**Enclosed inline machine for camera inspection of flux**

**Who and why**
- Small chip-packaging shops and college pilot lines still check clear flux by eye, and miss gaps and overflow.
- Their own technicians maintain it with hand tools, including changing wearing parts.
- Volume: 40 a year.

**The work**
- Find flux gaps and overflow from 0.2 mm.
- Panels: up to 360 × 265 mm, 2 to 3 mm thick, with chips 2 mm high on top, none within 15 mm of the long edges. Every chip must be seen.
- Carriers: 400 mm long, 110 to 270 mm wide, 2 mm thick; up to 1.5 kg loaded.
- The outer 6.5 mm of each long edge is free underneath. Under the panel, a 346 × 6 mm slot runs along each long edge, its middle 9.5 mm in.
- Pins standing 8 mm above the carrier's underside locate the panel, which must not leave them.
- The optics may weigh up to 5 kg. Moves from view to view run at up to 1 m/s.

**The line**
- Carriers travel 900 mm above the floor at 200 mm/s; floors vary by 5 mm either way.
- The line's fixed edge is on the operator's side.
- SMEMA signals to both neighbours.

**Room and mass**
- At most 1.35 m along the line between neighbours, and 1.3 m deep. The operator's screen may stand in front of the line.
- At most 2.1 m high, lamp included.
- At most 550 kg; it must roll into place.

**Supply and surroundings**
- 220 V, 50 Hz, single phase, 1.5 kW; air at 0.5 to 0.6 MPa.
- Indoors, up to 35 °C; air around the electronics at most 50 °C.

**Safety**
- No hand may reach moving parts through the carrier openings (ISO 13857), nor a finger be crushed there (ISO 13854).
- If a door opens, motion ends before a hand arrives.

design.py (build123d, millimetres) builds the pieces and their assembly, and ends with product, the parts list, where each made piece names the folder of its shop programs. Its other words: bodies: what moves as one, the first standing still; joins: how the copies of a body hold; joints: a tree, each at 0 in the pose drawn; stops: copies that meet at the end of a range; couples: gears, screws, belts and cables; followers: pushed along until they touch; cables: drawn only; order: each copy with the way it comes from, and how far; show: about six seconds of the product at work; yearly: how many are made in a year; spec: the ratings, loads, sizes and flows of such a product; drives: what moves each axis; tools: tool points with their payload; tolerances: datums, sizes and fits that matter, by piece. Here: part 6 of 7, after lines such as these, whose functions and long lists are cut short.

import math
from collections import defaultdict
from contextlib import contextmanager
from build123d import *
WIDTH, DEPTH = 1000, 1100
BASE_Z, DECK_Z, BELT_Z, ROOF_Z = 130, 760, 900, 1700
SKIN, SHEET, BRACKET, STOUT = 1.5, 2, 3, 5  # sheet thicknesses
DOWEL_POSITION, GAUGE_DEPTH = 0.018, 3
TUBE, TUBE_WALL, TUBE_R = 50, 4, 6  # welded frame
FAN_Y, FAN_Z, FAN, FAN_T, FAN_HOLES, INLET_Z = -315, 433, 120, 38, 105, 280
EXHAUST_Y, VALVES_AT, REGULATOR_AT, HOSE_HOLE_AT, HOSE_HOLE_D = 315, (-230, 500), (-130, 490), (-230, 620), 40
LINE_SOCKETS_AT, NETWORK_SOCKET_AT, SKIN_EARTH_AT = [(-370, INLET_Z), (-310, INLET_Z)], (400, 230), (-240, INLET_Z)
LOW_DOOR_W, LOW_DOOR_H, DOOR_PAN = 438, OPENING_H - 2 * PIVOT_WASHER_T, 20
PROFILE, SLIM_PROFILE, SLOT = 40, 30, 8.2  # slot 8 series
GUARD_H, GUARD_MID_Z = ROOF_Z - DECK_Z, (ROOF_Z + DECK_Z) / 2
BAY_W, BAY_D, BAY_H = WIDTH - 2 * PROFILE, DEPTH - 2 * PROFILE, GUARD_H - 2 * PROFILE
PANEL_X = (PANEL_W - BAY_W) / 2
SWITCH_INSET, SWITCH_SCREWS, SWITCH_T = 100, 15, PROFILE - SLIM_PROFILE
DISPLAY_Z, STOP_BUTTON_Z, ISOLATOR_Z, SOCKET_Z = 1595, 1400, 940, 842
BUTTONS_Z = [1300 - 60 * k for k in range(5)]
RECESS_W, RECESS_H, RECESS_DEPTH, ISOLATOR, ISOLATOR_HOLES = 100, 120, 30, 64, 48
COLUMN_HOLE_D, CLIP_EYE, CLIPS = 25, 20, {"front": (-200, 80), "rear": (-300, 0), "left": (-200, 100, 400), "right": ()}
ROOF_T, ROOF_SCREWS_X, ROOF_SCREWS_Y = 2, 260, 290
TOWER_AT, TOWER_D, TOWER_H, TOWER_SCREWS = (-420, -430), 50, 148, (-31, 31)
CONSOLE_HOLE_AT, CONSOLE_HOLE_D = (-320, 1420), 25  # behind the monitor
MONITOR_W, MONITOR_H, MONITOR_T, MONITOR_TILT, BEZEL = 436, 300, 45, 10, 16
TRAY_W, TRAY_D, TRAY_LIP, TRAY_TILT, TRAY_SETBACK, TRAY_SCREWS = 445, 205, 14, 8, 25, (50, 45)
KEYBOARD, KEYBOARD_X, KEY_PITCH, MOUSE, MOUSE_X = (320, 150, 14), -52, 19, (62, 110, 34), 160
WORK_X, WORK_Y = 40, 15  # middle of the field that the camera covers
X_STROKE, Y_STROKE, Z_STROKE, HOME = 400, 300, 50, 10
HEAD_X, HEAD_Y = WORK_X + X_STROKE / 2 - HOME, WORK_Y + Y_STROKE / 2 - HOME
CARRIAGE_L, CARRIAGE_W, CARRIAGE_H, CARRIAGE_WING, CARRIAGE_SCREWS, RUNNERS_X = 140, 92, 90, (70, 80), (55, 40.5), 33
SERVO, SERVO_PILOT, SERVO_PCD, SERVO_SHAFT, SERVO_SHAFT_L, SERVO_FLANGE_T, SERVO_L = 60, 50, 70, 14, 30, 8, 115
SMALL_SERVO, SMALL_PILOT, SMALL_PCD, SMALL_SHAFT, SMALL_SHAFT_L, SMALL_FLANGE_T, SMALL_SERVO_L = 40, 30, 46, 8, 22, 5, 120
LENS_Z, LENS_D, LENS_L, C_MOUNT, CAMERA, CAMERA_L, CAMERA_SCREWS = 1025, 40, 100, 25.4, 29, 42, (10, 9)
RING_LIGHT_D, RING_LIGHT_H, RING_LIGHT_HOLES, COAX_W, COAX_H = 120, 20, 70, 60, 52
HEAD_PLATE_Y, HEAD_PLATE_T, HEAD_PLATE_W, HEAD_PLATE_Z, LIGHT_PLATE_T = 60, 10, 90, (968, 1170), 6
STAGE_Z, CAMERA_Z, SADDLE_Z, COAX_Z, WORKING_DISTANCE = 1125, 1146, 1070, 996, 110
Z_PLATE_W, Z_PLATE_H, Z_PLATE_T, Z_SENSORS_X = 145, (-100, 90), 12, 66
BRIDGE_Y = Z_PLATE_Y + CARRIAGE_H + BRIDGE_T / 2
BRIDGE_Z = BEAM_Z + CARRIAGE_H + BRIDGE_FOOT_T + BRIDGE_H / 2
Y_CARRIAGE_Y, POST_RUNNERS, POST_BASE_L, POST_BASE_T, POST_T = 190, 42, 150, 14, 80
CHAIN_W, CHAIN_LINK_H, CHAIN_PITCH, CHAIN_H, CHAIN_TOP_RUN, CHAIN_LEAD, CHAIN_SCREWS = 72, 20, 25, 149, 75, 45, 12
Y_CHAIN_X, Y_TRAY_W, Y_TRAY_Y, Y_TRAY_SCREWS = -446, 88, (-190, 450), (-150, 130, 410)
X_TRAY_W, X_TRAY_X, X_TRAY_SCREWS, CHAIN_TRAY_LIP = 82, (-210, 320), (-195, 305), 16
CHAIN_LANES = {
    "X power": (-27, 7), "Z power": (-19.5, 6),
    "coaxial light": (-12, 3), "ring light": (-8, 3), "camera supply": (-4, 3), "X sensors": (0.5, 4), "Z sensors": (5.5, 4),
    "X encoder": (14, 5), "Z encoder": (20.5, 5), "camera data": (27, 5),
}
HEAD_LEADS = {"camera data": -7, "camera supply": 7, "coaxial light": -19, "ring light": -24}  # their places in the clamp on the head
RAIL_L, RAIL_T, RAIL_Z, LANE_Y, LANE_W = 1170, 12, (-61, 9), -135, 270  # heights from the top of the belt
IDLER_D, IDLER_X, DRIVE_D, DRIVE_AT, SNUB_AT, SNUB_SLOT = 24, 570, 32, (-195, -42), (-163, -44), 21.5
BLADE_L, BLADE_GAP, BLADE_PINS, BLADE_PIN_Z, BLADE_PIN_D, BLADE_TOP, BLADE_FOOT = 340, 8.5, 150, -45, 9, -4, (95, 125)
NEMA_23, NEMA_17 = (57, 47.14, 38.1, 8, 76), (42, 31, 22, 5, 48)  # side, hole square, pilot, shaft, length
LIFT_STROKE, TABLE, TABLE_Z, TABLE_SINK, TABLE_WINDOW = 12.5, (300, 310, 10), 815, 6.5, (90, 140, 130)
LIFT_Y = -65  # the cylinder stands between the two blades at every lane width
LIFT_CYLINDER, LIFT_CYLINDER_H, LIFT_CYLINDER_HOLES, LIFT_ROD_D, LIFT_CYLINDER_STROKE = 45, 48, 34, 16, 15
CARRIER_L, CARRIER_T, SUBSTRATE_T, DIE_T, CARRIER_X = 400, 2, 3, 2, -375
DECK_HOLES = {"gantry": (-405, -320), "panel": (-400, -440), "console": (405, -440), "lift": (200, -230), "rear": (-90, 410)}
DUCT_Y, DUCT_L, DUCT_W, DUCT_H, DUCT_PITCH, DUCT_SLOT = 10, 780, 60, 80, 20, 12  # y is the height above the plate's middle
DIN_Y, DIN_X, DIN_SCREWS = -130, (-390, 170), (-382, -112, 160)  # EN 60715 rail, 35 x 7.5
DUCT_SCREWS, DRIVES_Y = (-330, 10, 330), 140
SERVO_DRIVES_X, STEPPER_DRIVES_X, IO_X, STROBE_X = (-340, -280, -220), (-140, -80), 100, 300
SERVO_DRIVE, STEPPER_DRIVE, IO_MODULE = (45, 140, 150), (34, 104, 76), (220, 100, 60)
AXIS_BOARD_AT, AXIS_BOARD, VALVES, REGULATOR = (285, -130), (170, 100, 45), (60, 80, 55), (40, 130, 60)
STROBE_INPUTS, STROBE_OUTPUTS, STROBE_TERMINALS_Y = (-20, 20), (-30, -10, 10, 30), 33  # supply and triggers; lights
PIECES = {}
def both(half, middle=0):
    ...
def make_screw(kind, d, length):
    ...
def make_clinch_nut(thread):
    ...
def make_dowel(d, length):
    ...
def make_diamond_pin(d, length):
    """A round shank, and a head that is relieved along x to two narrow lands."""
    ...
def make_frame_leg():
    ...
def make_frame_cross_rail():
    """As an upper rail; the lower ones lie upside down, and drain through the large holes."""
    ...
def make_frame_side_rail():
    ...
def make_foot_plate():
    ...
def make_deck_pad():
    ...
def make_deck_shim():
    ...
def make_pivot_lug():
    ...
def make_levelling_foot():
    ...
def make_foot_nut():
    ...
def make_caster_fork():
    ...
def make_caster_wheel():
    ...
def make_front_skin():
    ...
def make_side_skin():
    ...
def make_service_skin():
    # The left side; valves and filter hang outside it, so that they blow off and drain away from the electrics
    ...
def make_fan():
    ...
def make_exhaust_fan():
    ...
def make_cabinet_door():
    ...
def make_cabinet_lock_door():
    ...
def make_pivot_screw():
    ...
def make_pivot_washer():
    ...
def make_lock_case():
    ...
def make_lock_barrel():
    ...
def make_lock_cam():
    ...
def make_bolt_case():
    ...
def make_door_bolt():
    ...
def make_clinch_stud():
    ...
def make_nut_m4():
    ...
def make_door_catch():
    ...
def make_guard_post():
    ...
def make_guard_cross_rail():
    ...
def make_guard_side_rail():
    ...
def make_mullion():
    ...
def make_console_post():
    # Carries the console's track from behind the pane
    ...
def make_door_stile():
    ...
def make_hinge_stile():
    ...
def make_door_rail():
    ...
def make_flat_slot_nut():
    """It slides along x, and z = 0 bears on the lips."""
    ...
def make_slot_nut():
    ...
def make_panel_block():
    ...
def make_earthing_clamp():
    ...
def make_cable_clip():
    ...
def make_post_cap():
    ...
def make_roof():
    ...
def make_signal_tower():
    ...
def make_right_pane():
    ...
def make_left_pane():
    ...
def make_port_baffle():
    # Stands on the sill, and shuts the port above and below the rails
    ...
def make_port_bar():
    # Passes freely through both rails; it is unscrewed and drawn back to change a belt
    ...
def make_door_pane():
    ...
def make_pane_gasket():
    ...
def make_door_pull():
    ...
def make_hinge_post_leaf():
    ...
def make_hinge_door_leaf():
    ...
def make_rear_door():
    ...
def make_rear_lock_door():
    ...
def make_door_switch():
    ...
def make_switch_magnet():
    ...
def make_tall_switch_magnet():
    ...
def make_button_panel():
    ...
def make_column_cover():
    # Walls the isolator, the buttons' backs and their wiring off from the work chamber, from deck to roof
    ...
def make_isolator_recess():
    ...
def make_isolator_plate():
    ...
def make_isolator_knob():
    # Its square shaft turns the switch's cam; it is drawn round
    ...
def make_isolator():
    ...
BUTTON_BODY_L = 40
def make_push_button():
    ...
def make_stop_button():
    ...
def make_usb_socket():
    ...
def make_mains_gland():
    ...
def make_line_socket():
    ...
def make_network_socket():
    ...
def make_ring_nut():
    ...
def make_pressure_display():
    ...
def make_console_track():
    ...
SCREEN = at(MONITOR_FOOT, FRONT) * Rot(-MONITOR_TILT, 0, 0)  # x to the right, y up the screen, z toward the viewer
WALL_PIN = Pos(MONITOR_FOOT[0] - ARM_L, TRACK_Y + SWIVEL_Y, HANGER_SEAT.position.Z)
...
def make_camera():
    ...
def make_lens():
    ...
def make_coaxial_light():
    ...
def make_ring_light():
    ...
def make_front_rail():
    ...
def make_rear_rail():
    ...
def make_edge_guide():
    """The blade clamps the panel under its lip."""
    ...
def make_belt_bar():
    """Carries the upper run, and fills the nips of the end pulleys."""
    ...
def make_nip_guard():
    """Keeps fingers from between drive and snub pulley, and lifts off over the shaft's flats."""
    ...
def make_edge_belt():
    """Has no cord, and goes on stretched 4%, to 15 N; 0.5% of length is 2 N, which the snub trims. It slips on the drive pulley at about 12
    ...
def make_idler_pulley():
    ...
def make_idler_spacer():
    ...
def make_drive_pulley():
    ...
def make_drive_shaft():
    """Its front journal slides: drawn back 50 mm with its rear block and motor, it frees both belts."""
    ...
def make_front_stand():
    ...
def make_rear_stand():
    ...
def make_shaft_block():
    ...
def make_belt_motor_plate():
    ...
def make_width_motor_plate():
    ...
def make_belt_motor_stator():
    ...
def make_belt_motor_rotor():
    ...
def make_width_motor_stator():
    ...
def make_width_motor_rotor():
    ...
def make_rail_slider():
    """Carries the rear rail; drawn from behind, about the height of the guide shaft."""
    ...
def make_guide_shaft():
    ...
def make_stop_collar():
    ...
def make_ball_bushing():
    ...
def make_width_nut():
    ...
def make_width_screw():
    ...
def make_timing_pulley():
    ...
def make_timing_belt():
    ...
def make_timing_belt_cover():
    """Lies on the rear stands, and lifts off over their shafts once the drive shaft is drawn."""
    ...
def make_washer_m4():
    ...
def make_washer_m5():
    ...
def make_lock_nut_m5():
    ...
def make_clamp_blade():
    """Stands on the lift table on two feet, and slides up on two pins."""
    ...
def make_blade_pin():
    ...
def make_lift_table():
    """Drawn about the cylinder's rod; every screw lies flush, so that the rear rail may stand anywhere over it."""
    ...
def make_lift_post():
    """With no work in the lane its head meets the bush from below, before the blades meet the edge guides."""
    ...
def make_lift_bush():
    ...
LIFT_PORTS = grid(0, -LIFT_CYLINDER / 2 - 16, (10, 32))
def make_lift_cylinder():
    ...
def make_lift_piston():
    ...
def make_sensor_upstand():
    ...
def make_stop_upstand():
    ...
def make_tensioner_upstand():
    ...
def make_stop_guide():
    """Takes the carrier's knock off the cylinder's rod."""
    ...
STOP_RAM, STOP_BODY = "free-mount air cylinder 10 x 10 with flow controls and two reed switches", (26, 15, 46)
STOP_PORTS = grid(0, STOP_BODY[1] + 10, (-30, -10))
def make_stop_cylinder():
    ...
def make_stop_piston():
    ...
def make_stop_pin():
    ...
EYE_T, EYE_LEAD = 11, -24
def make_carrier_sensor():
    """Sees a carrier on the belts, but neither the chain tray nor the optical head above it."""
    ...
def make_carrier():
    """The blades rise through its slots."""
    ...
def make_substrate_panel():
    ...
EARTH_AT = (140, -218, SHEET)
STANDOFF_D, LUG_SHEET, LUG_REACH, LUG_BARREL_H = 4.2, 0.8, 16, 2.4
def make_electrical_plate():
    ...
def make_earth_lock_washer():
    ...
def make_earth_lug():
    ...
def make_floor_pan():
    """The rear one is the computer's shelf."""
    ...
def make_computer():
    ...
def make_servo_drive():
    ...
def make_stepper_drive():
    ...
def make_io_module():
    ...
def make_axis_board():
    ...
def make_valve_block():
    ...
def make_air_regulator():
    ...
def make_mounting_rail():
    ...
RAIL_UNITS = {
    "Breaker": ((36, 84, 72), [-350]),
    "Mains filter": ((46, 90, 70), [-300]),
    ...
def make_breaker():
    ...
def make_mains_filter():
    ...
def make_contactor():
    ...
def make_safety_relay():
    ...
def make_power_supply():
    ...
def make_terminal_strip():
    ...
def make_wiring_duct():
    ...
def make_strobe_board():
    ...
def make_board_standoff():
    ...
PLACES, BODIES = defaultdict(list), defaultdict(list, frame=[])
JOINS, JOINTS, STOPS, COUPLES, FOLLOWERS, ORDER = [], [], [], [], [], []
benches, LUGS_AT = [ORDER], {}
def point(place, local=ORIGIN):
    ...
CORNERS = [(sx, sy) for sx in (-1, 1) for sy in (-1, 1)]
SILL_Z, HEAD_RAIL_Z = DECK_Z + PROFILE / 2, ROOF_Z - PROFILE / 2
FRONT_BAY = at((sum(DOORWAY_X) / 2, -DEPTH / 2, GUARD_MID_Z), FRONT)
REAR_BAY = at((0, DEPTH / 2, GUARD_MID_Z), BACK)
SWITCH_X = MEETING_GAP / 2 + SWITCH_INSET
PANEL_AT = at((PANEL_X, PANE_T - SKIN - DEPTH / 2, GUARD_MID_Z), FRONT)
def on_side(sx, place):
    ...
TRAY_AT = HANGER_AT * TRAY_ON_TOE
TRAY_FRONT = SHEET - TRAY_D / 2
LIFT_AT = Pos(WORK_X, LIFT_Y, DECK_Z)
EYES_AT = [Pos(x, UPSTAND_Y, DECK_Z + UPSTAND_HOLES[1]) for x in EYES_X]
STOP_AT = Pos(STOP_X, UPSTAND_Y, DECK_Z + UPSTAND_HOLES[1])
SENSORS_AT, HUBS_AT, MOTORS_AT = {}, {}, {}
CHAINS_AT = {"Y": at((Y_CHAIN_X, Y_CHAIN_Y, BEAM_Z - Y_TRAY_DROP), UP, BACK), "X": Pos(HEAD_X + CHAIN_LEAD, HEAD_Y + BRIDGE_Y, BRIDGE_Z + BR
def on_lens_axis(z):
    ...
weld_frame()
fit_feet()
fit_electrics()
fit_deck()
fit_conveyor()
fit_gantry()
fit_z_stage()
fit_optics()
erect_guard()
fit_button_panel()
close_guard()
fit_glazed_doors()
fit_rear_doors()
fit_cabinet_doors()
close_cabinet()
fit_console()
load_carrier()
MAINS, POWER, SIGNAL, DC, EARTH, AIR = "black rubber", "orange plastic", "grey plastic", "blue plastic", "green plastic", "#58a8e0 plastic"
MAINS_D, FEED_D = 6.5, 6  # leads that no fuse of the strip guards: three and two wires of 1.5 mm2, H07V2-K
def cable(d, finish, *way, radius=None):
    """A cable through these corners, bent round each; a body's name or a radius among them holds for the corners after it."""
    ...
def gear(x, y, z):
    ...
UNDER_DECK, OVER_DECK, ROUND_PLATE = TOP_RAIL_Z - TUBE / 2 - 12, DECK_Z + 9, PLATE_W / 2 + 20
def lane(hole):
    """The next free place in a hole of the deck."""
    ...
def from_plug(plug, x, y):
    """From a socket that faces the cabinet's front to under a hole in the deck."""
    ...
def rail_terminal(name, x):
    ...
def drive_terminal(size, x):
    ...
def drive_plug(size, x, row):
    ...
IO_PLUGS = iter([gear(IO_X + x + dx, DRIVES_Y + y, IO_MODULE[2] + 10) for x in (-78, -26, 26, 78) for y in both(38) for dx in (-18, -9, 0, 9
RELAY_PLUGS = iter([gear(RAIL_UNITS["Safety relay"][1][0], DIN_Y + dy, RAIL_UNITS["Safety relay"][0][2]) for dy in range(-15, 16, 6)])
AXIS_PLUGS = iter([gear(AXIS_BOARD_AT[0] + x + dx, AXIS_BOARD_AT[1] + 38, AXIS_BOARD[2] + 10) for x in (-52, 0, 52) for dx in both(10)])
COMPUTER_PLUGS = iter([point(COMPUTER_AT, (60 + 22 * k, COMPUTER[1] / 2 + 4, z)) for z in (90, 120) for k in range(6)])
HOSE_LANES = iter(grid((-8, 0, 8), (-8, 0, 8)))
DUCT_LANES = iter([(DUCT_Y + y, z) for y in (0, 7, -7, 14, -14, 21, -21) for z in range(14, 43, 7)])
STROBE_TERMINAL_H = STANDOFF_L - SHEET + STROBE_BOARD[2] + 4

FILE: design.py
ISOLATOR_BACK = PANEL_AT.position.Y + SKIN + RECESS_DEPTH + 50


def in_duct(d, finish, start, end, depth=None):
    y, z = next(DUCT_LANES)
    z = depth or z
    cable(d, finish, gear(*start, z), gear(start[0], y, z), gear(end[0], y, z), gear(*end, z), radius=min(4 * d, DUCT_PITCH))


def from_computer(side, y, z):
    """From a card of the computer round that side of the electrical plate."""
    x0, y0, z0 = next(COMPUTER_PLUGS)
    return (x0, y0, z0), (x0, y0 + 28, z0), (x0, y0 + 28, z), (side * ROUND_PLATE, y0 + 28, z), (side * ROUND_PLATE, y, z)


def to_rear(plug, x, y, z):
    """From a socket on the electrical plate round its left side, to under the deck's rear hole."""
    return plug, (plug[0], -200, plug[2]), (plug[0], -200, z), (-ROUND_PLATE, -200, z), (-ROUND_PLATE, y, z), (x, y, z)


def to_console(x, y, dy, dz):
    """Up from the deck, out through the pane and over both swivels of the arm."""
    hole_y, z = CONSOLE_HOLE_AT[0] + dy, CONSOLE_HOLE_AT[1] + dz
    wall, head = WALL_PIN.position, MONITOR_PIN.position
    return (x, y, z), (x, hole_y, z), (wall.X + dy, hole_y, z), (wall.X + dy, wall.Y + dy, z), "console arm", (head.X, head.Y + dy, z), "console"


def axis_terminal(offset):
    return AXIS_BOARD_AT[0] + offset, AXIS_BOARD_AT[1] + AXIS_BOARD[1] / 2


def from_valves(port, near):
    """From a port or plug of the valve block, and a point before it, in through the left skin."""
    dy, dz, _ = next(HOSE_LANES)
    port, near = (point(on_side(-1, VALVES_AT), p) for p in (port, near))
    y, z = HOSE_HOLE_AT[0] + dy, HOSE_HOLE_AT[1] + dz
    return port, near, (near[0], y, z), (-ROUND_PLATE - 15, y, z)


def from_air_port(x, y):
    return from_valves((x, y, VALVES[2] + 10), (x, y, VALVES[2] + 36))


def strobe_output(number, x, y):
    start = gear(STROBE_X + STROBE_OUTPUTS[number], DRIVES_Y + STROBE_TERMINALS_Y, STROBE_TERMINAL_H)
    z = UNDER_DECK - 5 * number
    return start, (start[0], start[1], z), (start[0], y, z), (x, y, z)


def wire_cabinet():
    in_duct(MAINS_D, MAINS, rail_terminal("Breaker", -360), rail_terminal("Mains filter", -318))
    in_duct(MAINS_D, MAINS, rail_terminal("Mains filter", -300), rail_terminal("Contactor", -258))
    in_duct(MAINS_D, MAINS, rail_terminal("Contactor", -240), rail_terminal("Contactor", -198))
    for x in SERVO_DRIVES_X:
        in_duct(MAINS_D, MAINS, rail_terminal("Contactor", -180), drive_terminal(SERVO_DRIVE, x))
        in_duct(MAINS_D, MAINS, rail_terminal("Mains filter", -282), drive_terminal(SERVO_DRIVE, x))  # control supply
        in_duct(5, SIGNAL, axis_terminal(-65), drive_terminal(SERVO_DRIVE, x + 18))
        in_duct(3, DC, rail_terminal("Safety relay", -140), drive_terminal(SERVO_DRIVE, x + 18))  # quick stop
    for name, x in (("Power supply", -80), ("Power supply", 0), ("Terminal strip", 60)):
        in_duct(MAINS_D, MAINS, rail_terminal("Mains filter", -282), rail_terminal(name, x))
    in_duct(FEED_D, DC, rail_terminal("Power supply", -60), rail_terminal("Terminal strip", 80))
    in_duct(FEED_D, DC, rail_terminal("Power supply", 20), rail_terminal("Contactor", -222))
    in_duct(FEED_D, DC, rail_terminal("Contactor", -222), rail_terminal("Contactor", -162))
    for x in STEPPER_DRIVES_X:
        in_duct(FEED_D, DC, rail_terminal("Contactor", -180), drive_terminal(STEPPER_DRIVE, x))
        in_duct(4, SIGNAL, axis_terminal(-25), drive_terminal(STEPPER_DRIVE, x))
    brake_fuse = rail_terminal("Terminal strip", 100)
    in_duct(FEED_D, DC, rail_terminal("Contactor", -180), brake_fuse)
    in_duct(4, DC, brake_fuse, drive_terminal(SERVO_DRIVE, SERVO_DRIVES_X[-1]))  # for the Z brake
    relay = rail_terminal("Safety relay", -140)
    for end in (rail_terminal("Terminal strip", 100), rail_terminal("Contactor", -222), rail_terminal("Contactor", -162), drive_terminal(IO_MODULE, 80)):
        in_duct(3, DC, relay, end)
    for end in (drive_terminal(IO_MODULE, 160), axis_terminal(15)):
        in_duct(4, DC, rail_terminal("Terminal strip", 120), end)
    for d, finish, x, plug in ((3, DC, -20, next(RELAY_PLUGS)), (4, SIGNAL, 0, next(IO_PLUGS))):  # dump valve; lift and stop valves
        way = from_valves((x, VALVES[1] / 2, 30), (x, VALVES[1] / 2 + 25, 30))
        cable(d, finish, *way, (plug[0], *way[-1][1:]), (plug[0], way[-1][1], plug[2]), plug)
    for start, x in zip((rail_terminal("Terminal strip", 140), axis_terminal(55)), STROBE_INPUTS):
        in_duct(4, DC, start, (STROBE_X + x, DRIVES_Y - STROBE_TERMINALS_Y), STROBE_TERMINAL_H)
    under = DIN_Y - RAIL_UNITS["Terminal strip"][0][1] / 2
    for side, x, fan_y in ((-1, 70, EXHAUST_Y), (1, 120, FAN_Y)):
        for apart, finish in ((0, "red plastic"), (6, DC)):  # 24 V and 0 V
            start, fan = gear(x + apart, under, 30), (side * (WIDTH / 2 - SKIN - FAN_T / 2), fan_y + 40 + apart, FAN_Z - FAN / 2)
            z = 210 + apart / 2
            cable(1.6, finish, start, (*start[:2], z), (start[0], -200, z), (fan[0], -200, z), (*fan[:2], z), fan)
    end = gear(100, under, 45)
    cable(6, MAINS, *from_computer(1, -160, 390), (ROUND_PLATE, -160, 215), (end[0], -160, 215), (*end[:2], 215), end)
    end = gear(IO_X + 60, DRIVES_Y, IO_MODULE[2])
    cable(8, SIGNAL, *from_computer(1, -150, end[2]), (end[0], -150, end[2]), end)
    end = gear(*AXIS_BOARD_AT, AXIS_BOARD[2])  # from the motion card
    cable(8, SIGNAL, *from_computer(1, -130, 405), (end[0], -130, 405), (end[0], -130, end[2]), end)
    cable(5, SIGNAL, *from_computer(-1, *NETWORK_SOCKET_AT), (BUTTON_BODY_L - WIDTH / 2, *NETWORK_SOCKET_AT))
    for y, z in LINE_SOCKETS_AT:  # upstream, downstream
        cable(5, SIGNAL, *from_plug(next(IO_PLUGS), -ROUND_PLATE, y), (-ROUND_PLATE, y, z), (BUTTON_BODY_L - WIDTH / 2, y, z))


def to_lug(name):
    return [point(LUGS_AT[name], (0, LUG_REACH + gap, LUG_BARREL_H)) for gap in (18, 0)]


def wire_earths():
    """From the strip's earth terminals to the mains cord, plate, frame, deck, skins, panel, posts, roof and console, and a strap to each steel door."""
    (_, height, depth), (middle,) = RAIL_UNITS["Terminal strip"]
    x, under = EARTH_AT[0], DIN_Y - height / 2
    cable(3, EARTH, gear(x, under, 15), gear(x, under - 15, 15), *to_lug("plate"))
    terminals = [gear(middle + 30, DIN_Y + dy, depth) for dy in (-12, 0, 12)]
    near, lug = to_lug("frame")
    cable(3, EARTH, terminals[0], (terminals[0][0], -200, terminals[0][2]), (near[0] - 30, near[1], near[2] + 45), near, lug)
    near, lug = to_lug("deck")
    cable(3, EARTH, terminals[2], (*near[:2], terminals[2][2]), near, lug)
    (x, y), (near, lug) = lane("panel"), to_lug("panel")
    cable(3, EARTH, *from_plug(terminals[1], x, y), (x, y, near[2]), (near[0], y - 30, near[2]), near, lug)
    terminals = iter([gear(middle + dx, DIN_Y + dy, depth) for dx in (10, 20, 40) for dy in (-12, 0, 12)])
    for sx in both(1):
        near, lug = to_lug(f"skin {sx}")
        start = next(terminals)
        cable(3, EARTH, start, (start[0], near[1], start[2]), (*near[:2], near[2] + 20), lug)
    (x, y), (near, lug) = lane("panel"), to_lug("roof")
    cable(3, EARTH, *from_plug(next(terminals), x, y), (x, y, near[2] - 120), (*near[:2], near[2] - 50), near, lug)
    for sx, sy in CORNERS:
        near, lug = to_lug(f"post {sx} {sy}")
        if sy < 0:
            x, y = lane("panel" if sx < 0 else "console")
            cable(3, EARTH, *from_plug(next(terminals), x, y), (x, y, near[2]), near, lug)
        else:
            x, y = lane("rear")
            cable(3, EARTH, *to_rear(next(terminals), x, y, UNDER_DECK - 22 - 2 * sx), (x, y, OVER_DECK), (x, near[1], OVER_DECK), (*near[:2], OVER_DECK), near, lug)
    (x, y), (near, lug) = lane("console"), to_lug("console")
    cable(3, EARTH, *from_plug(next(terminals), x, y), *to_console(x, y, -6, 0), near, lug)
    posts = {"right service door": "post -1 1", "left service door": "post 1 1"}
    for door in (name for name in LUGS_AT if name.endswith("door")):
        behind_lip = point(LUGS_AT[door], (0, LUG_REACH + 45, 6))
        behind_lip[1] = math.copysign(DEPTH / 2 - DOOR_PAN - 12, behind_lip[1])
        cable(3, EARTH, *to_lug(posts.get(door, f"{door} leg"))[::-1], door, behind_lip, *to_lug(door))
    (x, y), z = lane("panel"), ISOLATOR_Z - 20  # the cord's earth core ends on the isolator's earth terminal
    cable(3, EARTH, *from_plug(gear(middle, DIN_Y + 18, depth), x, y), (x, y, z), (x, ISOLATOR_BACK, z))


def wire_panel():
    back = PANEL_AT.position.Y + BUTTON_BODY_L
    y = DECK_HOLES["panel"][1] + 16
    line, load = both(10, PANEL_X)
    floor = BASE_Z + TUBE + SHEET + 6
    cable(10, MAINS, (WIDTH / 2 + 23, FAN_Y, INLET_Z), (ROUND_PLATE, FAN_Y, INLET_Z), (ROUND_PLATE, y, floor), (line, y, floor), (line, y, ISOLATOR_Z), (line, ISOLATOR_BACK, ISOLATOR_Z))
    breaker = gear(RAIL_UNITS["Breaker"][1][0], DIN_Y - RAIL_UNITS["Breaker"][0][1] / 2, 45)
    cable(10, MAINS, (load, ISOLATOR_BACK, ISOLATOR_Z), (load, y, ISOLATOR_Z), (load, y, 210), (*breaker[:2], 210), breaker)
    for z in (DISPLAY_Z, STOP_BUTTON_Z, *BUTTONS_Z):
        x, y = lane("panel")
        cable(4, SIGNAL, *from_plug(next(RELAY_PLUGS if z == STOP_BUTTON_Z else IO_PLUGS), x, y), (x, y, z), (PANEL_X, back, z))
    x, y = lane("panel")
    cable(4, SIGNAL, *from_computer(-1, -220, 520), (x, y, 520), (x, y, SOCKET_Z), (PANEL_X, back, SOCKET_Z))
    cable(5, SIGNAL, *from_plug(next(IO_PLUGS), *TOWER_AT), (*TOWER_AT, ROOF_Z + ROOF_T))
    for bay, sy in ((FRONT_BAY, -1), (REAR_BAY, 1)):  # out of the column, and in clips along the head rails
        for middle, z in zip(both(SWITCH_X), both(2.2, HEAD_RAIL_Z)):
            (x, y), run_x, run_y = lane("panel"), CLIP_EYE - BAY_W / 2, sy * (BAY_D / 2 - CLIP_EYE)
            switch, before = (point(bay, (middle, HEAD_RAIL_Z - 40 - GUARD_MID_Z, -PROFILE - SWITCH_T - gap)) for gap in (0, 25))
            rise = (x, y, z - 120), (run_x, y, z - 50), (run_x, y, z)
            cable(4, SIGNAL, *from_plug(next(RELAY_PLUGS), x, y), *rise, (run_x, run_y, z), (switch[0] - 50, run_y, z), before, switch)
    (x, y), way = lane("panel"), from_air_port(-20, 12)
    cable(4, AIR, *way, (x, y, way[-1][2]), (x, y, DISPLAY_Z - 8), (PANEL_X, back, DISPLAY_Z - 8))
    for d, dy, dz, socket_x, height in ((6, 0, -4, 95, None), (6, 0, 4, 110, 520), (4, 6, 0, 125, 530)):  # supply, video, and the hub for keyboard and mouse
        x, y = lane("console")
        socket, behind = (point(SCREEN, (socket_x, 130, 6 - MONITOR_T - gap)) for gap in (0, 45))
        start = (*from_computer(1, -220, height), (x, y, height)) if height else from_plug(gear(80, DIN_Y, RAIL_UNITS["Terminal strip"][0][2]), x, y)
        cable(d, MAINS, *start, *to_console(x, y, dy, dz), behind, socket)
    rear = TRAY_D / 2 - 18
    keyboard = (-20, TRAY_FRONT + KEYBOARD[1], 10), (-20, rear, 10)
    mouse = (MOUSE_X, TRAY_FRONT + MOUSE[1], 8), (MOUSE_X, rear, 5), (20, rear, 5)
    for lead in (keyboard, mouse):
        cable(3, MAINS, "console", *[point(TRAY_AT, p) for p in lead], point(SCREEN, (lead[-1][0], 0, -12)))


def wire_conveyor():
    aisle_x, aisle_y = WORK_X + TABLE[0] / 2 - 14, LIFT_Y + LIFT_CYLINDER / 2 + 6
    leads = [point(place, (0, EYE_T / 2, EYE_LEAD)) for place in EYES_AT] + [point(STOP_AT, (0, STOP_BODY[1] / 2, 8 - STOP_BODY[2]))]
    for k, lead in enumerate(leads):
        x, y = lane("lift")
        run_x, run_y = aisle_x - 6 + 4 * k, aisle_y - 4 * k
        cable(3, SIGNAL, *from_plug(next(IO_PLUGS), x, y), (x, y, OVER_DECK), (run_x, LANE_Y, OVER_DECK), (run_x, run_y, OVER_DECK), (lead[0], run_y, OVER_DECK), (*lead[:2], OVER_DECK), lead)
    x, y = lane("lift")
    reed = point(LIFT_AT, (LIFT_CYLINDER / 2 + 2, 5, 20))
    cable(3, SIGNAL, *from_plug(next(IO_PLUGS), x, y), (x, y, reed[2]), (reed[0] + 30, LANE_Y, reed[2]), (reed[0] + 30, *reed[1:]), reed)
    for row, lift, gate in zip(both(12), LIFT_PORTS, STOP_PORTS):
        x, y = lane("lift")
        port = point(LIFT_AT, lift)
        way = from_air_port(0, row)
        cable(6, AIR, *way, (x, y, way[-1][2]), (x, y, port[2]), (port[0], y, port[2]), port, radius=19)
        x, y = lane("lift")
        port, z = point(STOP_AT, gate), DECK_Z + 26 + row / 4
        way = from_air_port(20, row)
        cable(4, AIR, *way, (x, y, way[-1][2]), (x, y, z), (aisle_x, LANE_Y, z), (aisle_x, aisle_y, z), (port[0], aisle_y, z), (port[0], aisle_y, port[2]), port)
    cable(8, AIR, point(on_side(-1, REGULATOR_AT), (REGULATOR[0] / 2, 10, 38)), point(on_side(-1, VALVES_AT), (-VALVES[0] / 2, 0, 38)))
    for k, (name, nema) in enumerate((("Belt", NEMA_23), ("Width", NEMA_17))):
        x, y = lane("rear")
        plug, above = (point(MOTORS_AT[name], (0, nema[0] / 2 + 6 + gap, 8 - nema[4])) for gap in (0, 25))
        cable(6, POWER, *to_rear(drive_plug(STEPPER_DRIVE, STEPPER_DRIVES_X[k], 1), x, y, UNDER_DECK - 7 * k), (x, y, above[2]), (plug[0], y, above[2]), above, plug)
    x, y = lane("rear")
    lead = point(SENSORS_AT["width"][0], SENSOR_LEAD)
    cable(3, SIGNAL, *to_rear(next(AXIS_PLUGS), x, y, UNDER_DECK - 14), (x, y, OVER_DECK), (aisle_x, y, OVER_DECK), (aisle_x, *lead[1:]), lead)


def hub_port(axis, number, gap=0):
    return point(HUBS_AT[axis], (HUB_PORTS[number], 0, HUB_H + gap))


def wire_axis_sensors():
    for k in range(3):
        (y_lead, y_out), (x_lead, x_out), (z_lead, z_out) = ([point(SENSORS_AT[axis][k] * Pos(0, -gap, 0), SENSOR_LEAD) for gap in (0, 12 + 3 * k)] for axis in "YXZ")
        near = hub_port("Y", k + 1, 14 + 3 * k)
        cable(2.5, SIGNAL, y_lead, y_out, (near[0], *y_out[1:]), (*near[:2], y_out[2]), near, hub_port("Y", k + 1))
        near = hub_port("X", k + 1, 14 + 3 * k)
        cable(2.5, SIGNAL, "bridge", x_lead, x_out, (*x_out[:2], near[2]), (near[0], x_out[1], near[2]), near, hub_port("X", k + 1))
        near, low = hub_port("Z", k, 12 + 3 * k), BRIDGE_Z + Z_PLATE_H[0] - 12 - 3 * k
        cable(2.5, SIGNAL, "carriage", z_lead, z_out, (*z_out[:2], low), (near[0], z_out[1], low), (*near[:2], low), near, hub_port("Z", k))

def wire_gantry():
    low, high = CHAIN_FLOOR + CHAIN_LINK_H / 2, CHAIN_H - CHAIN_LINK_H / 2
    flexing, fixed = (high - low) / 2, 35  # bend radii in the chains, and outside them
    hole_x, hole_y = DECK_HOLES["gantry"]
    rise_y, over_motor = HEAD_Y + Y_CARRIAGE_Y - CARRIAGE_L / 2 - fixed, BRIDGE_Z + 110
    y_floor, top_run = CHAINS_AT["Y"].position.Z, CHAINS_AT["X"].position.Z + high
    drives = dict(zip("YXZ", SERVO_DRIVES_X))

    def servo_plug(axis, number, gap=0):
        plugs = servo_plugs(SMALL_SERVO, SMALL_SERVO_L) if axis == "Z" else servo_plugs(SERVO, SERVO_L)
        return point(MOTORS_AT[axis] * Pos(0, gap, 0), plugs[number])

    def in_chain(axis, stroke, offset, moves):
        anchor, under, over = (point(CHAINS_AT[axis], (x, -offset, z)) for x, z in ((chain_anchor(stroke), low), (flexing, low), (flexing, high)))
        return anchor, moves, flexing, under, over, fixed

    def to_bridge(offset):
        x = Y_CHAIN_X + offset
        return fixed, (hole_x + offset, hole_y, DECK_Z + 40), (x, hole_y, y_floor + low), *in_chain("Y", Y_STROKE, offset, "bridge"), (x, rise_y, y_floor + high)

    def to_carriage(offset):
        x, y = Y_CHAIN_X + offset, HEAD_Y + BRIDGE_Y - offset
        descent = (X_TRAY_X[0] - 110, y, over_motor), (X_TRAY_X[0] - 20, y, top_run - high + low)
        return *to_bridge(offset), (x, rise_y, over_motor), (x, y, over_motor), *descent, *in_chain("X", X_STROKE, offset, "carriage"), (drop_x(offset), y, top_run)

    def drop_x(offset):
        return HEAD_X - 125 + offset

    def from_drive(axis, number, offset):
        return from_plug(drive_plug(SERVO_DRIVE, drives[axis], 2 * number - 1), hole_x + offset, hole_y)

    def from_axis_board(offset):
        return from_plug(next(AXIS_PLUGS), hole_x + offset, hole_y)

    for number, (lead, finish) in enumerate((("power", POWER), ("encoder", SIGNAL))):  # the brake's cores lie in Z's power lead
        (x, y), (offset, d) = lane("gantry"), CHAIN_LANES[f"X {lead}"]
        above = servo_plug("Y", number, 45)
        cable(d, finish, *from_plug(drive_plug(SERVO_DRIVE, drives["Y"], 2 * number - 1), x, y), (x, y, above[2]), above, servo_plug("Y", number))
        above = servo_plug("X", number, 45)
        cable(d, finish, *from_drive("X", number, offset), *to_bridge(offset), (Y_CHAIN_X + offset, rise_y, above[2]), above, servo_plug("X", number))
        (offset, d), plug = CHAIN_LANES[f"Z {lead}"], servo_plug("Z", number)
        cable(d, finish, *from_drive("Z", number, offset), *to_carriage(offset), (drop_x(offset), *plug[1:]), plug)

    x, y = lane("gantry")
    near = hub_port("Y", 0, 30)
    cable(4, SIGNAL, *from_plug(next(AXIS_PLUGS), x, y), (x, y, near[2]), (near[0], y, near[2]), near, hub_port("Y", 0))
    (offset, d), near, bar = CHAIN_LANES["X sensors"], hub_port("X", 0, 30), BRIDGE_Z - 10
    cable(d, SIGNAL, *from_axis_board(offset), *to_bridge(offset), (Y_CHAIN_X + offset, rise_y, bar), (near[0], rise_y, bar), (near[0], rise_y, near[2]), near, hub_port("X", 0))
    (offset, d), near = CHAIN_LANES["Z sensors"], hub_port("Z", 3, 35)
    cable(d, SIGNAL, *from_axis_board(offset), *to_carriage(offset), (drop_x(offset), near[1], top_run), (drop_x(offset), *near[1:]), near, hub_port("Z", 3))

    def to_head(lead):
        """Through both chains, and by a free bow, which takes up the travel of Z, to above the clamp on the head."""
        offset = CHAIN_LANES[lead][0]
        crown = top_run + 85 + offset
        return *to_carriage(offset), (drop_x(offset), HEAD_Y, top_run), (drop_x(offset), HEAD_Y, crown), "head", (HEAD_X + HEAD_LEADS[lead], HEAD_Y, crown)

    starts = (*from_computer(-1, -220, 420), (hole_x + CHAIN_LANES["camera data"][0], hole_y, 420)), from_axis_board(CHAIN_LANES["camera supply"][0])
    for lead, start, socket in zip(("camera data", "camera supply"), starts, CAMERA_PLUGS):
        cable(CHAIN_LANES[lead][1], DC, *start, *to_head(lead), point(on_lens_axis(CAMERA_Z), socket))
    sockets = (HEAD_X - COAX_W / 2, HEAD_Y + 40, COAX_Z), (HEAD_X - RING_LIGHT_D / 2, HEAD_Y, HEAD_PLATE_Z[0] - LIGHT_PLATE_T - 8)
    for number, (lead, plug) in enumerate(zip(("coaxial light", "ring light"), sockets)):
        (offset, d), down_x = CHAIN_LANES[lead], plug[0] - 20
        under_clamp = (HEAD_X + HEAD_LEADS[lead], HEAD_Y, HEAD_PLATE_Z[1] + 25)
        cable(d, MAINS, *strobe_output(number, hole_x + offset, hole_y), *to_head(lead), under_clamp, (down_x, plug[1], STAGE_Z), (down_x, *plug[1:]), plug)


wire_cabinet()
wire_conveyor()
wire_panel()
wire_earths()
wire_axis_sensors()
wire_gantry()


def copies(piece, shape):
    return [place * shape for place in PLACES[piece]]


if __name__ == "__main__":
    assembly = Compound(children=[
        *copies("Foot plate", make_foot_plate()),  # Foot plate
        *copies("Frame leg", make_frame_leg()),  # Frame leg
        *copies("Frame side rail", make_frame_side_rail()),  # Frame side rail
        *copies("Frame cross rail", make_frame_cross_rail()),  # Frame cross rail
        *copies("Deck pad", make_deck_pad()),  # Deck pad
        *copies("Pivot lug", make_pivot_lug()),  # Pivot lug
        *copies("Caster fork", make_caster_fork()),  # Caster fork
        *copies("Caster wheel", make_caster_wheel()),  # Caster wheel
        *copies("Levelling foot", make_levelling_foot()),  # Levelling foot
        *copies("Foot nut", make_foot_nut()),  # Foot nut
        *copies("Electrical plate", make_electrical_plate()),  # Electrical plate
        *copies("Clinch nut M4", make_clinch_nut(4)),  # Clinch nut M4
        *copies("Board standoff", make_board_standoff()),  # Board standoff
        *copies("Strobe board", make_strobe_board()),  # Strobe board
        *copies("Servo drive", make_servo_drive()),  # Servo drive
        *copies("Stepper drive", make_stepper_drive()),  # Stepper drive
        *copies("IO module", make_io_module()),  # IO module
        *copies("Axis board", make_axis_board()),  # Axis board
        *copies("Valve block", make_valve_block()),  # Valve block
        *copies("Air regulator", make_air_regulator()),  # Air regulator
        *copies("Wiring duct", make_wiring_duct()),  # Wiring duct
        *copies("Mounting rail", make_mounting_rail()),  # Mounting rail
        *copies("Clinch stud", make_clinch_stud()),  # Clinch stud
        *copies("Earth lock washer", make_earth_lock_washer()),  # Earth lock washer
        *copies("Earth lug", make_earth_lug()),  # Earth lug
        *copies("Nut M4", make_nut_m4()),  # Nut M4
        *copies("Breaker", make_breaker()),  # Breaker
        *copies("Mains filter", make_mains_filter()),  # Mains filter
        *copies("Contactor", make_contactor()),  # Contactor
        *copies("Safety relay", make_safety_relay()),  # Safety relay
        *copies("Power supply", make_power_supply()),  # Power supply
        *copies("Terminal strip", make_terminal_strip()),  # Terminal strip
        *copies("Floor pan", make_floor_pan()),  # Floor pan
        *copies("Computer", make_computer()),  # Computer
        *copies("Deck shim", make_deck_shim()),  # Deck shim
        *copies("Deck", make_deck()),  # Deck
        *copies("Lift bush", make_lift_bush()),  # Lift bush
        *copies("Lift cylinder", make_lift_cylinder()),  # Lift cylinder
        *copies("Lift piston", make_lift_piston()),  # Lift piston
        *copies("Lift post", make_lift_post()),  # Lift post
        *copies("Lift table", make_lift_table()),  # Lift table
        *copies("Stop upstand", make_stop_upstand()),  # Stop upstand
        *copies("Sensor upstand", make_sensor_upstand()),  # Sensor upstand
        *copies("Carrier sensor", make_carrier_sensor()),  # Carrier sensor
        *copies("Stop cylinder", make_stop_cylinder()),  # Stop cylinder
        *copies("Stop piston", make_stop_piston()),  # Stop piston
        *copies("Stop pin", make_stop_pin()),  # Stop pin
        *copies("Stop guide", make_stop_guide()),  # Stop guide
        *copies("Deck grommet", make_deck_grommet()),  # Deck grommet
        *copies("Front rail", make_front_rail()),  # Front rail
        *copies("Belt bar", make_belt_bar()),  # Belt bar
        *copies("Bearing 6803 inner ring", make_inner_ring("6803")),  # Bearing 6803 inner ring
        *copies("Bearing 6803 outer ring", make_outer_ring("6803")),  # Bearing 6803 outer ring
        *copies("Drive pulley", make_drive_pulley()),  # Drive pulley
        *copies("Edge belt", make_edge_belt()),  # Edge belt
        *copies("Idler spacer", make_idler_spacer()),  # Idler spacer
        *copies("Idler pulley", make_idler_pulley()),  # Idler pulley
        *copies("Bearing 625 inner ring", make_inner_ring("625")),  # Bearing 625 inner ring
        *copies("Bearing 625 outer ring", make_outer_ring("625")),  # Bearing 625 outer ring
        *copies("Washer M5", make_washer_m5()),  # Washer M5
        *copies("Lock nut M5", make_lock_nut_m5()),  # Lock nut M5
        *copies("Nip guard", make_nip_guard()),  # Nip guard
        *copies("Blade pin", make_blade_pin()),  # Blade pin
        *copies("Clamp blade", make_clamp_blade()),  # Clamp blade
        *copies("Washer M4", make_washer_m4()),  # Washer M4
        *copies("Edge guide", make_edge_guide()),  # Edge guide
        *copies("Front stand", make_front_stand()),  # Front stand
        *copies("Bearing 608 inner ring", make_inner_ring("608")),  # Bearing 608 inner ring
        *copies("Bearing 608 outer ring", make_outer_ring("608")),  # Bearing 608 outer ring
        *copies("Guide shaft", make_guide_shaft()),  # Guide shaft
        *copies("Stop collar", make_stop_collar()),  # Stop collar
        *copies("Width screw", make_width_screw()),  # Width screw
        *copies("Rear rail", make_rear_rail()),  # Rear rail
        *copies("Rail slider", make_rail_slider()),  # Rail slider
        *copies("Ball bushing", make_ball_bushing()),  # Ball bushing
        *copies("Width nut", make_width_nut()),  # Width nut
        *copies("Rear stand", make_rear_stand()),  # Rear stand
        *copies("Timing pulley", make_timing_pulley()),  # Timing pulley
        *copies("Tensioner upstand", make_tensioner_upstand()),  # Tensioner upstand
        *copies("Timing belt", make_timing_belt()),  # Timing belt
        *copies("Width coupling", make_width_coupling()),  # Width coupling
        *copies("Width motor plate", make_width_motor_plate()),  # Width motor plate
        *copies("Width motor stator", make_width_motor_stator()),  # Width motor stator
        *copies("Width motor rotor", make_width_motor_rotor()),  # Width motor rotor
        *copies("Timing belt cover", make_timing_belt_cover()),  # Timing belt cover
        *copies("Axis sensor", make_axis_sensor()),  # Axis sensor
        *copies("Drive shaft", make_drive_shaft()),  # Drive shaft
        *copies("Shaft block", make_shaft_block()),  # Shaft block
        *copies("Small coupling", make_small_coupling()),  # Small coupling
        *copies("Belt coupling", make_belt_coupling()),  # Belt coupling
        *copies("Belt motor plate", make_belt_motor_plate()),  # Belt motor plate
        *copies("Belt motor stator", make_belt_motor_stator()),  # Belt motor stator
        *copies("Belt motor rotor", make_belt_motor_rotor()),  # Belt motor rotor
        *copies("Dowel 6x18", make_dowel(6, 18)),  # Dowel 6x18
        *copies("Diamond pin 6x18", make_diamond_pin(6, 18)),  # Diamond pin 6x18
        *copies("Riser", make_riser()),  # Riser
        *copies("Drive beam", make_drive_beam()),  # Drive beam
        *copies("Support beam", make_support_beam()),  # Support beam
        *copies("Y chain tray", make_y_chain_tray()),  # Y chain tray
        *copies("Y module body", make_y_module_body()),  # Y module body
        *copies("Y guide rail", make_y_guide_rail()),  # Y guide rail
        *copies("Guide block", make_guide_block()),  # Guide block
        *copies("Sensor hub", make_sensor_hub()),  # Sensor hub
        *copies("Carriage", make_carriage()),  # Carriage
        *copies("Y ball screw", make_y_ball_screw()),  # Y ball screw
        *copies("Ball nut", make_ball_nut()),  # Ball nut
        *copies("Sensor flag", make_sensor_flag()),  # Sensor flag
        *copies("Bearing block", make_bearing_block()),  # Bearing block
        *copies("Buffer", make_buffer()),  # Buffer
        *copies("Bearing 7001 inner ring", make_inner_ring("7001")),  # Bearing 7001 inner ring
        *copies("Bearing 7001 outer ring", make_outer_ring("7001")),  # Bearing 7001 outer ring
        *copies("End plate", make_end_plate()),  # End plate
        *copies("Bearing 6000 inner ring", make_inner_ring("6000")),  # Bearing 6000 inner ring
        *copies("Bearing 6000 outer ring", make_outer_ring("6000")),  # Bearing 6000 outer ring
        *copies("Bearing lock nut", make_bearing_lock_nut()),  # Bearing lock nut
        *copies("Bearing cap", make_bearing_cap()),  # Bearing cap
        *copies("Motor housing", make_motor_housing()),  # Motor housing
        *copies("Servo coupling", make_servo_coupling()),  # Servo coupling
        *copies("Servo stator", make_servo_stator()),  # Servo stator
        *copies("Servo rotor", make_servo_rotor()),  # Servo rotor
        *copies("Y module cover", make_y_module_cover()),  # Y module cover
        *copies("Dowel 4x12", make_dowel(4, 12)),  # Dowel 4x12
        *copies("Y chain run", make_y_chain_run()),  # Y chain run
        *copies("Chain bend", make_chain_bend()),  # Chain bend
        *copies("Bridge foot", make_bridge_foot()),  # Bridge foot
        *copies("Dowel 8x24", make_dowel(8, 24)),  # Dowel 8x24
        *copies("Bridge post", make_bridge_post()),  # Bridge post
        *copies("Bridge", make_bridge()),  # Bridge
        *copies("X module body", make_x_module_body()),  # X module body
        *copies("X guide rail", make_x_guide_rail()),  # X guide rail
        *copies("X ball screw", make_x_ball_screw()),  # X ball screw
        *copies("X module cover", make_x_module_cover()),  # X module cover
        *copies("X chain tray", make_x_chain_tray()),  # X chain tray
        *copies("X chain run", make_x_chain_run()),  # X chain run
        *copies("Z plate", make_z_plate()),  # Z plate
        *copies("Tow bracket", make_tow_bracket()),  # Tow bracket
        *copies("Z guide body", make_z_guide_body()),  # Z guide body
        *copies("Z ball screw", make_z_ball_screw()),  # Z ball screw
        *copies("Z slide", make_z_slide()),  # Z slide
        *copies("Z cover", make_z_cover()),  # Z cover
        *copies("Z servo stator", make_z_servo_stator()),  # Z servo stator
        *copies("Z servo rotor", make_z_servo_rotor()),  # Z servo rotor
        *copies("Head plate", make_head_plate()),  # Head plate
        *copies("Z flag", make_z_flag()),  # Z flag
        *copies("Lens saddle", make_lens_saddle()),  # Lens saddle
        *copies("Camera mount", make_camera_mount()),  # Camera mount
        *copies("Camera", make_camera()),  # Camera
        *copies("Lens", make_lens()),  # Lens
        *copies("Lens clamp", make_lens_clamp()),  # Lens clamp
        *copies("Coaxial light", make_coaxial_light()),  # Coaxial light
        *copies("Light plate", make_light_plate()),  # Light plate
        *copies("Ring light", make_ring_light()),  # Ring light
        *copies("Lead bracket", make_lead_bracket()),  # Lead bracket
        *copies("Lead clamp", make_lead_clamp()),  # Lead clamp
        *copies("Guard cross rail", make_guard_cross_rail()),  # Guard cross rail
        *copies("Panel block", make_panel_block()),  # Panel block
        *copies("Mullion", make_mullion()),  # Mullion
        *copies("Guard side rail", make_guard_side_rail()),  # Guard side rail
        *copies("Console post", make_console_post()),  # Console post
        *copies("Port bar", make_port_bar()),  # Port bar
        *copies("Port baffle", make_port_baffle()),  # Port baffle
        *copies("Guard post", make_guard_post()),  # Guard post
        *copies("Earthing clamp", make_earthing_clamp()),  # Earthing clamp
        *copies("Cable clip", make_cable_clip()),  # Cable clip
        *copies("Slot nut", make_slot_nut()),  # Slot nut
        *copies("Post cap", make_post_cap()),  # Post cap
        *copies("Button panel", make_button_panel()),  # Button panel
        *copies("Isolator recess", make_isolator_recess()),  # Isolator recess
        *copies("Isolator", make_isolator()),  # Isolator
        *copies("Isolator plate", make_isolator_plate()),  # Isolator plate
        *copies("Isolator knob", make_isolator_knob()),  # Isolator knob
        *copies("Push button", make_push_button()),  # Push button
        *copies("Ring nut", make_ring_nut()),  # Ring nut
        *copies("Stop button", make_stop_button()),  # Stop button
        *copies("USB socket", make_usb_socket()),  # USB socket
        *copies("Pressure display", make_pressure_display()),  # Pressure display
        *copies("Column cover", make_column_cover()),  # Column cover
        *copies("Column grommet", make_column_grommet()),  # Column grommet
        *copies("Right pane", make_right_pane()),  # Right pane
        *copies("Pane grommet", make_pane_grommet()),  # Pane grommet
        *copies("Left pane", make_left_pane()),  # Left pane
        *copies("Door switch", make_door_switch()),  # Door switch
        *copies("Roof", make_roof()),  # Roof
        *copies("Signal tower", make_signal_tower()),  # Signal tower
        *copies("Door pane", make_door_pane()),  # Door pane
        *copies("Pane gasket", make_pane_gasket()),  # Pane gasket
        *copies("Door rail", make_door_rail()),  # Door rail
        *copies("Door stile", make_door_stile()),  # Door stile
        *copies("Hinge stile", make_hinge_stile()),  # Hinge stile
        *copies("Flat slot nut", make_flat_slot_nut()),  # Flat slot nut
        *copies("Door pull", make_door_pull()),  # Door pull
        *copies("Switch magnet", make_switch_magnet()),  # Switch magnet
        *copies("Hinge post leaf", make_hinge_post_leaf()),  # Hinge post leaf
        *copies("Hinge door leaf", make_hinge_door_leaf()),  # Hinge door leaf
        *copies("Rear lock door", make_rear_lock_door()),  # Rear lock door
        *copies("Clinch nut M5", make_clinch_nut(5)),  # Clinch nut M5
        *copies("Tall switch magnet", make_tall_switch_magnet()),  # Tall switch magnet
        *copies("Lock case", make_lock_case()),  # Lock case
        *copies("Lock barrel", make_lock_barrel()),  # Lock barrel
        *copies("Lock cam", make_lock_cam()),  # Lock cam
        *copies("Rear door", make_rear_door()),  # Rear door
        *copies("Bolt case", make_bolt_case()),  # Bolt case
        *copies("Door bolt", make_door_bolt()),  # Door bolt
        *copies("Door catch", make_door_catch()),  # Door catch
        *copies("Pivot washer", make_pivot_washer()),  # Pivot washer
        *copies("Cabinet lock door", make_cabinet_lock_door()),  # Cabinet lock door
        *copies("Pivot screw", make_pivot_screw()),  # Pivot screw
        *copies("Cabinet door", make_cabinet_door()),  # Cabinet door
        *copies("Side skin", make_side_skin()),  # Side skin
        *copies("Fan", make_fan()),  # Fan
        *copies("Mains gland", make_mains_gland()),  # Mains gland
        *copies("Service skin", make_service_skin()),  # Service skin
        *copies("Exhaust fan", make_exhaust_fan()),  # Exhaust fan
        *copies("Hose grommet", make_hose_grommet()),  # Hose grommet
        *copies("Line socket", make_line_socket()),  # Line socket
        *copies("Network socket", make_network_socket()),  # Network socket
        *copies("Front skin", make_front_skin()),  # Front skin
        *copies("Console track", make_console_track()),  # Console track
        *copies("Console slider", make_console_slider()),  # Console slider
        *copies("Console arm", make_console_arm()),  # Console arm
        *copies("Arm cable clamp", make_arm_cable_clamp()),  # Arm cable clamp
        *copies("Wall fork", make_wall_fork()),  # Wall fork
        *copies("Wall knuckle", make_knuckle()),  # Wall knuckle
        *copies("Monitor fork", make_monitor_fork()),  # Monitor fork
        *copies("Monitor knuckle", make_knuckle()),  # Monitor knuckle
        *copies("Console hanger", make_console_hanger()),  # Console hanger
        *copies("Keyboard tray", make_keyboard_tray()),  # Keyboard tray
        *copies("Monitor", make_monitor()),  # Monitor
        *copies("Monitor screen", make_monitor_screen()),  # Monitor screen
        *copies("Keyboard", make_keyboard()),  # Keyboard
        *copies("Mouse", make_mouse()),  # Mouse
        *copies("Carrier", make_carrier()),  # Carrier
        *copies("Substrate panel", make_substrate_panel()),  # Substrate panel
        *copies("Button screw M3x5", make_screw("Button", 3, 5)),  # Button screw M3x5
        *copies("Button screw M3x8", make_screw("Button", 3, 8)),  # Button screw M3x8
        *copies("Button screw M3x10", make_screw("Button", 3, 10)),  # Button screw M3x10
        *copies("Button screw M4x6", make_screw("Button", 4, 6)),  # Button screw M4x6
        *copies("Button screw M4x8", make_screw("Button", 4, 8)),  # Button screw M4x8
        *copies("Button screw M4x10", make_screw("Button", 4, 10)),  # Button screw M4x10
        *copies("Button screw M4x12", make_screw("Button", 4, 12)),  # Button screw M4x12
        *copies("Button screw M4x16", make_screw("Button", 4, 16)),  # Button screw M4x16
        *copies("Button screw M4x20", make_screw("Button", 4, 20)),  # Button screw M4x20
        *copies("Button screw M5x8", make_screw("Button", 5, 8)),  # Button screw M5x8
        *copies("Button screw M5x10", make_screw("Button", 5, 10)),  # Button screw M5x10
        *copies("Button screw M5x12", make_screw("Button", 5, 12)),  # Button screw M5x12
        *copies("Button screw M5x20", make_screw("Button", 5, 20)),  # Button screw M5x20
        *copies("Button screw M6x12", make_screw("Button", 6, 12)),  # Button screw M6x12
        *copies("Button screw M8x20", make_screw("Button", 8, 20)),  # Button screw M8x20
        *copies("Cap screw M3x10", make_screw("Cap", 3, 10)),  # Cap screw M3x10
        *copies("Cap screw M3x12", make_screw("Cap", 3, 12)),  # Cap screw M3x12
        *copies("Cap screw M3x16", make_screw("Cap", 3, 16)),  # Cap screw M3x16
        *copies("Cap screw M3x20", make_screw("Cap", 3, 20)),  # Cap screw M3x20
        *copies("Cap screw M3x25", make_screw("Cap", 3, 25)),  # Cap screw M3x25
        *copies("Cap screw M4x12", make_screw("Cap", 4, 12)),  # Cap screw M4x12
        *copies("Cap screw M4x16", make_screw("Cap", 4, 16)),  # Cap screw M4x16
        *copies("Cap screw M4x20", make_screw("Cap", 4, 20)),  # Cap screw M4x20
        *copies("Cap screw M4x35", make_screw("Cap", 4, 35)),  # Cap screw M4x35
        *copies("Cap screw M5x12", make_screw("Cap", 5, 12)),  # Cap screw M5x12
        *copies("Cap screw M5x16", make_screw("Cap", 5, 16)),  # Cap screw M5x16
        *copies("Cap screw M5x20", make_screw("Cap", 5, 20)),  # Cap screw M5x20
        *copies("Cap screw M5x25", make_screw("Cap", 5, 25)),  # Cap screw M5x25
        *copies("Cap screw M5x30", make_screw("Cap", 5, 30)),  # Cap screw M5x30
        *copies("Cap screw M5x50", make_screw("Cap", 5, 50)),  # Cap screw M5x50
        *copies("Cap screw M5x80", make_screw("Cap", 5, 80)),  # Cap screw M5x80
        *copies("Cap screw M6x12", make_screw("Cap", 6, 12)),  # Cap screw M6x12
        *copies("Cap screw M6x20", make_screw("Cap", 6, 20)),  # Cap screw M6x20
        *copies("Cap screw M6x25", make_screw("Cap", 6, 25)),  # Cap screw M6x25
        *copies("Cap screw M8x16", make_screw("Cap", 8, 16)),  # Cap screw M8x16
        *copies("Cap screw M8x30", make_screw("Cap", 8, 30)),  # Cap screw M8x30
        *copies("Cap screw M8x35", make_screw("Cap", 8, 35)),  # Cap screw M8x35
        *copies("Cap screw M8x40", make_screw("Cap", 8, 40)),  # Cap screw M8x40
        *copies("Cap screw M8x45", make_screw("Cap", 8, 45)),  # Cap screw M8x45
        *copies("Cap screw M8x80", make_screw("Cap", 8, 80)),  # Cap screw M8x80
        *copies("Set screw M4x6", make_screw("Set", 4, 6)),  # Set screw M4x6
        *copies("Sunk screw M3x12", make_screw("Sunk", 3, 12)),  # Sunk screw M3x12
        *copies("Sunk screw M5x12", make_screw("Sunk", 5, 12)),  # Sunk screw M5x12
        *copies("Sunk screw M5x16", make_screw("Sunk", 5, 16)),  # Sunk screw M5x16
        *copies("Sunk screw M8x20", make_screw("Sunk", 8, 20)),  # Sunk screw M8x20
        *copies("Sunk screw M10x30", make_screw("Sunk", 10, 30)),  # Sunk screw M10x30
    ])


def screw_thrust(torque, lead, efficiency=0.9):
    return round(2 * math.pi * torque * efficiency / (lead / 1000))


def belt_turn(travel):
    """Degrees of the drive shaft that carry the work so far."""
    return round(math.degrees(travel / (DRIVE_D / 2)))


def view(x, y):
    """Where X and Y stand when the camera looks at that point of its field."""
    return {"X": WORK_X + x - HEAD_X, "Y": WORK_Y + y - HEAD_Y}


def dowelled(seat, holes):
    """Tolerances of a piece with pairs of round dowels: it is measured from the face at seat, and from its first pair."""
    return {"general": "ISO 2768-mK", "datums": [seat, *holes[:2]], "features": [{"at": p, "size": "H7", "position": DOWEL_POSITION} for p in holes]}


TO_STOP, TO_EXIT = WORK_X - CARRIER_X, -2 * CARRIER_X
TO_CLAMP = RAIL_Z[1] - SUBSTRATE_T - BLADE_TOP  # the cylinder stalls on the panel
TO_FOCUS = BELT_Z + RAIL_Z[1] + DIE_T + WORKING_DISTANCE - LENS_Z

product = {
    "name": "Enclosed inline flux inspection cell",
    "yearly": 40,
    "pieces": PIECES,
    "bodies": BODIES,
    "joins": JOINS,
    "joints": JOINTS,
    "stops": STOPS,
    "couples": COUPLES,
    "followers": FOLLOWERS,
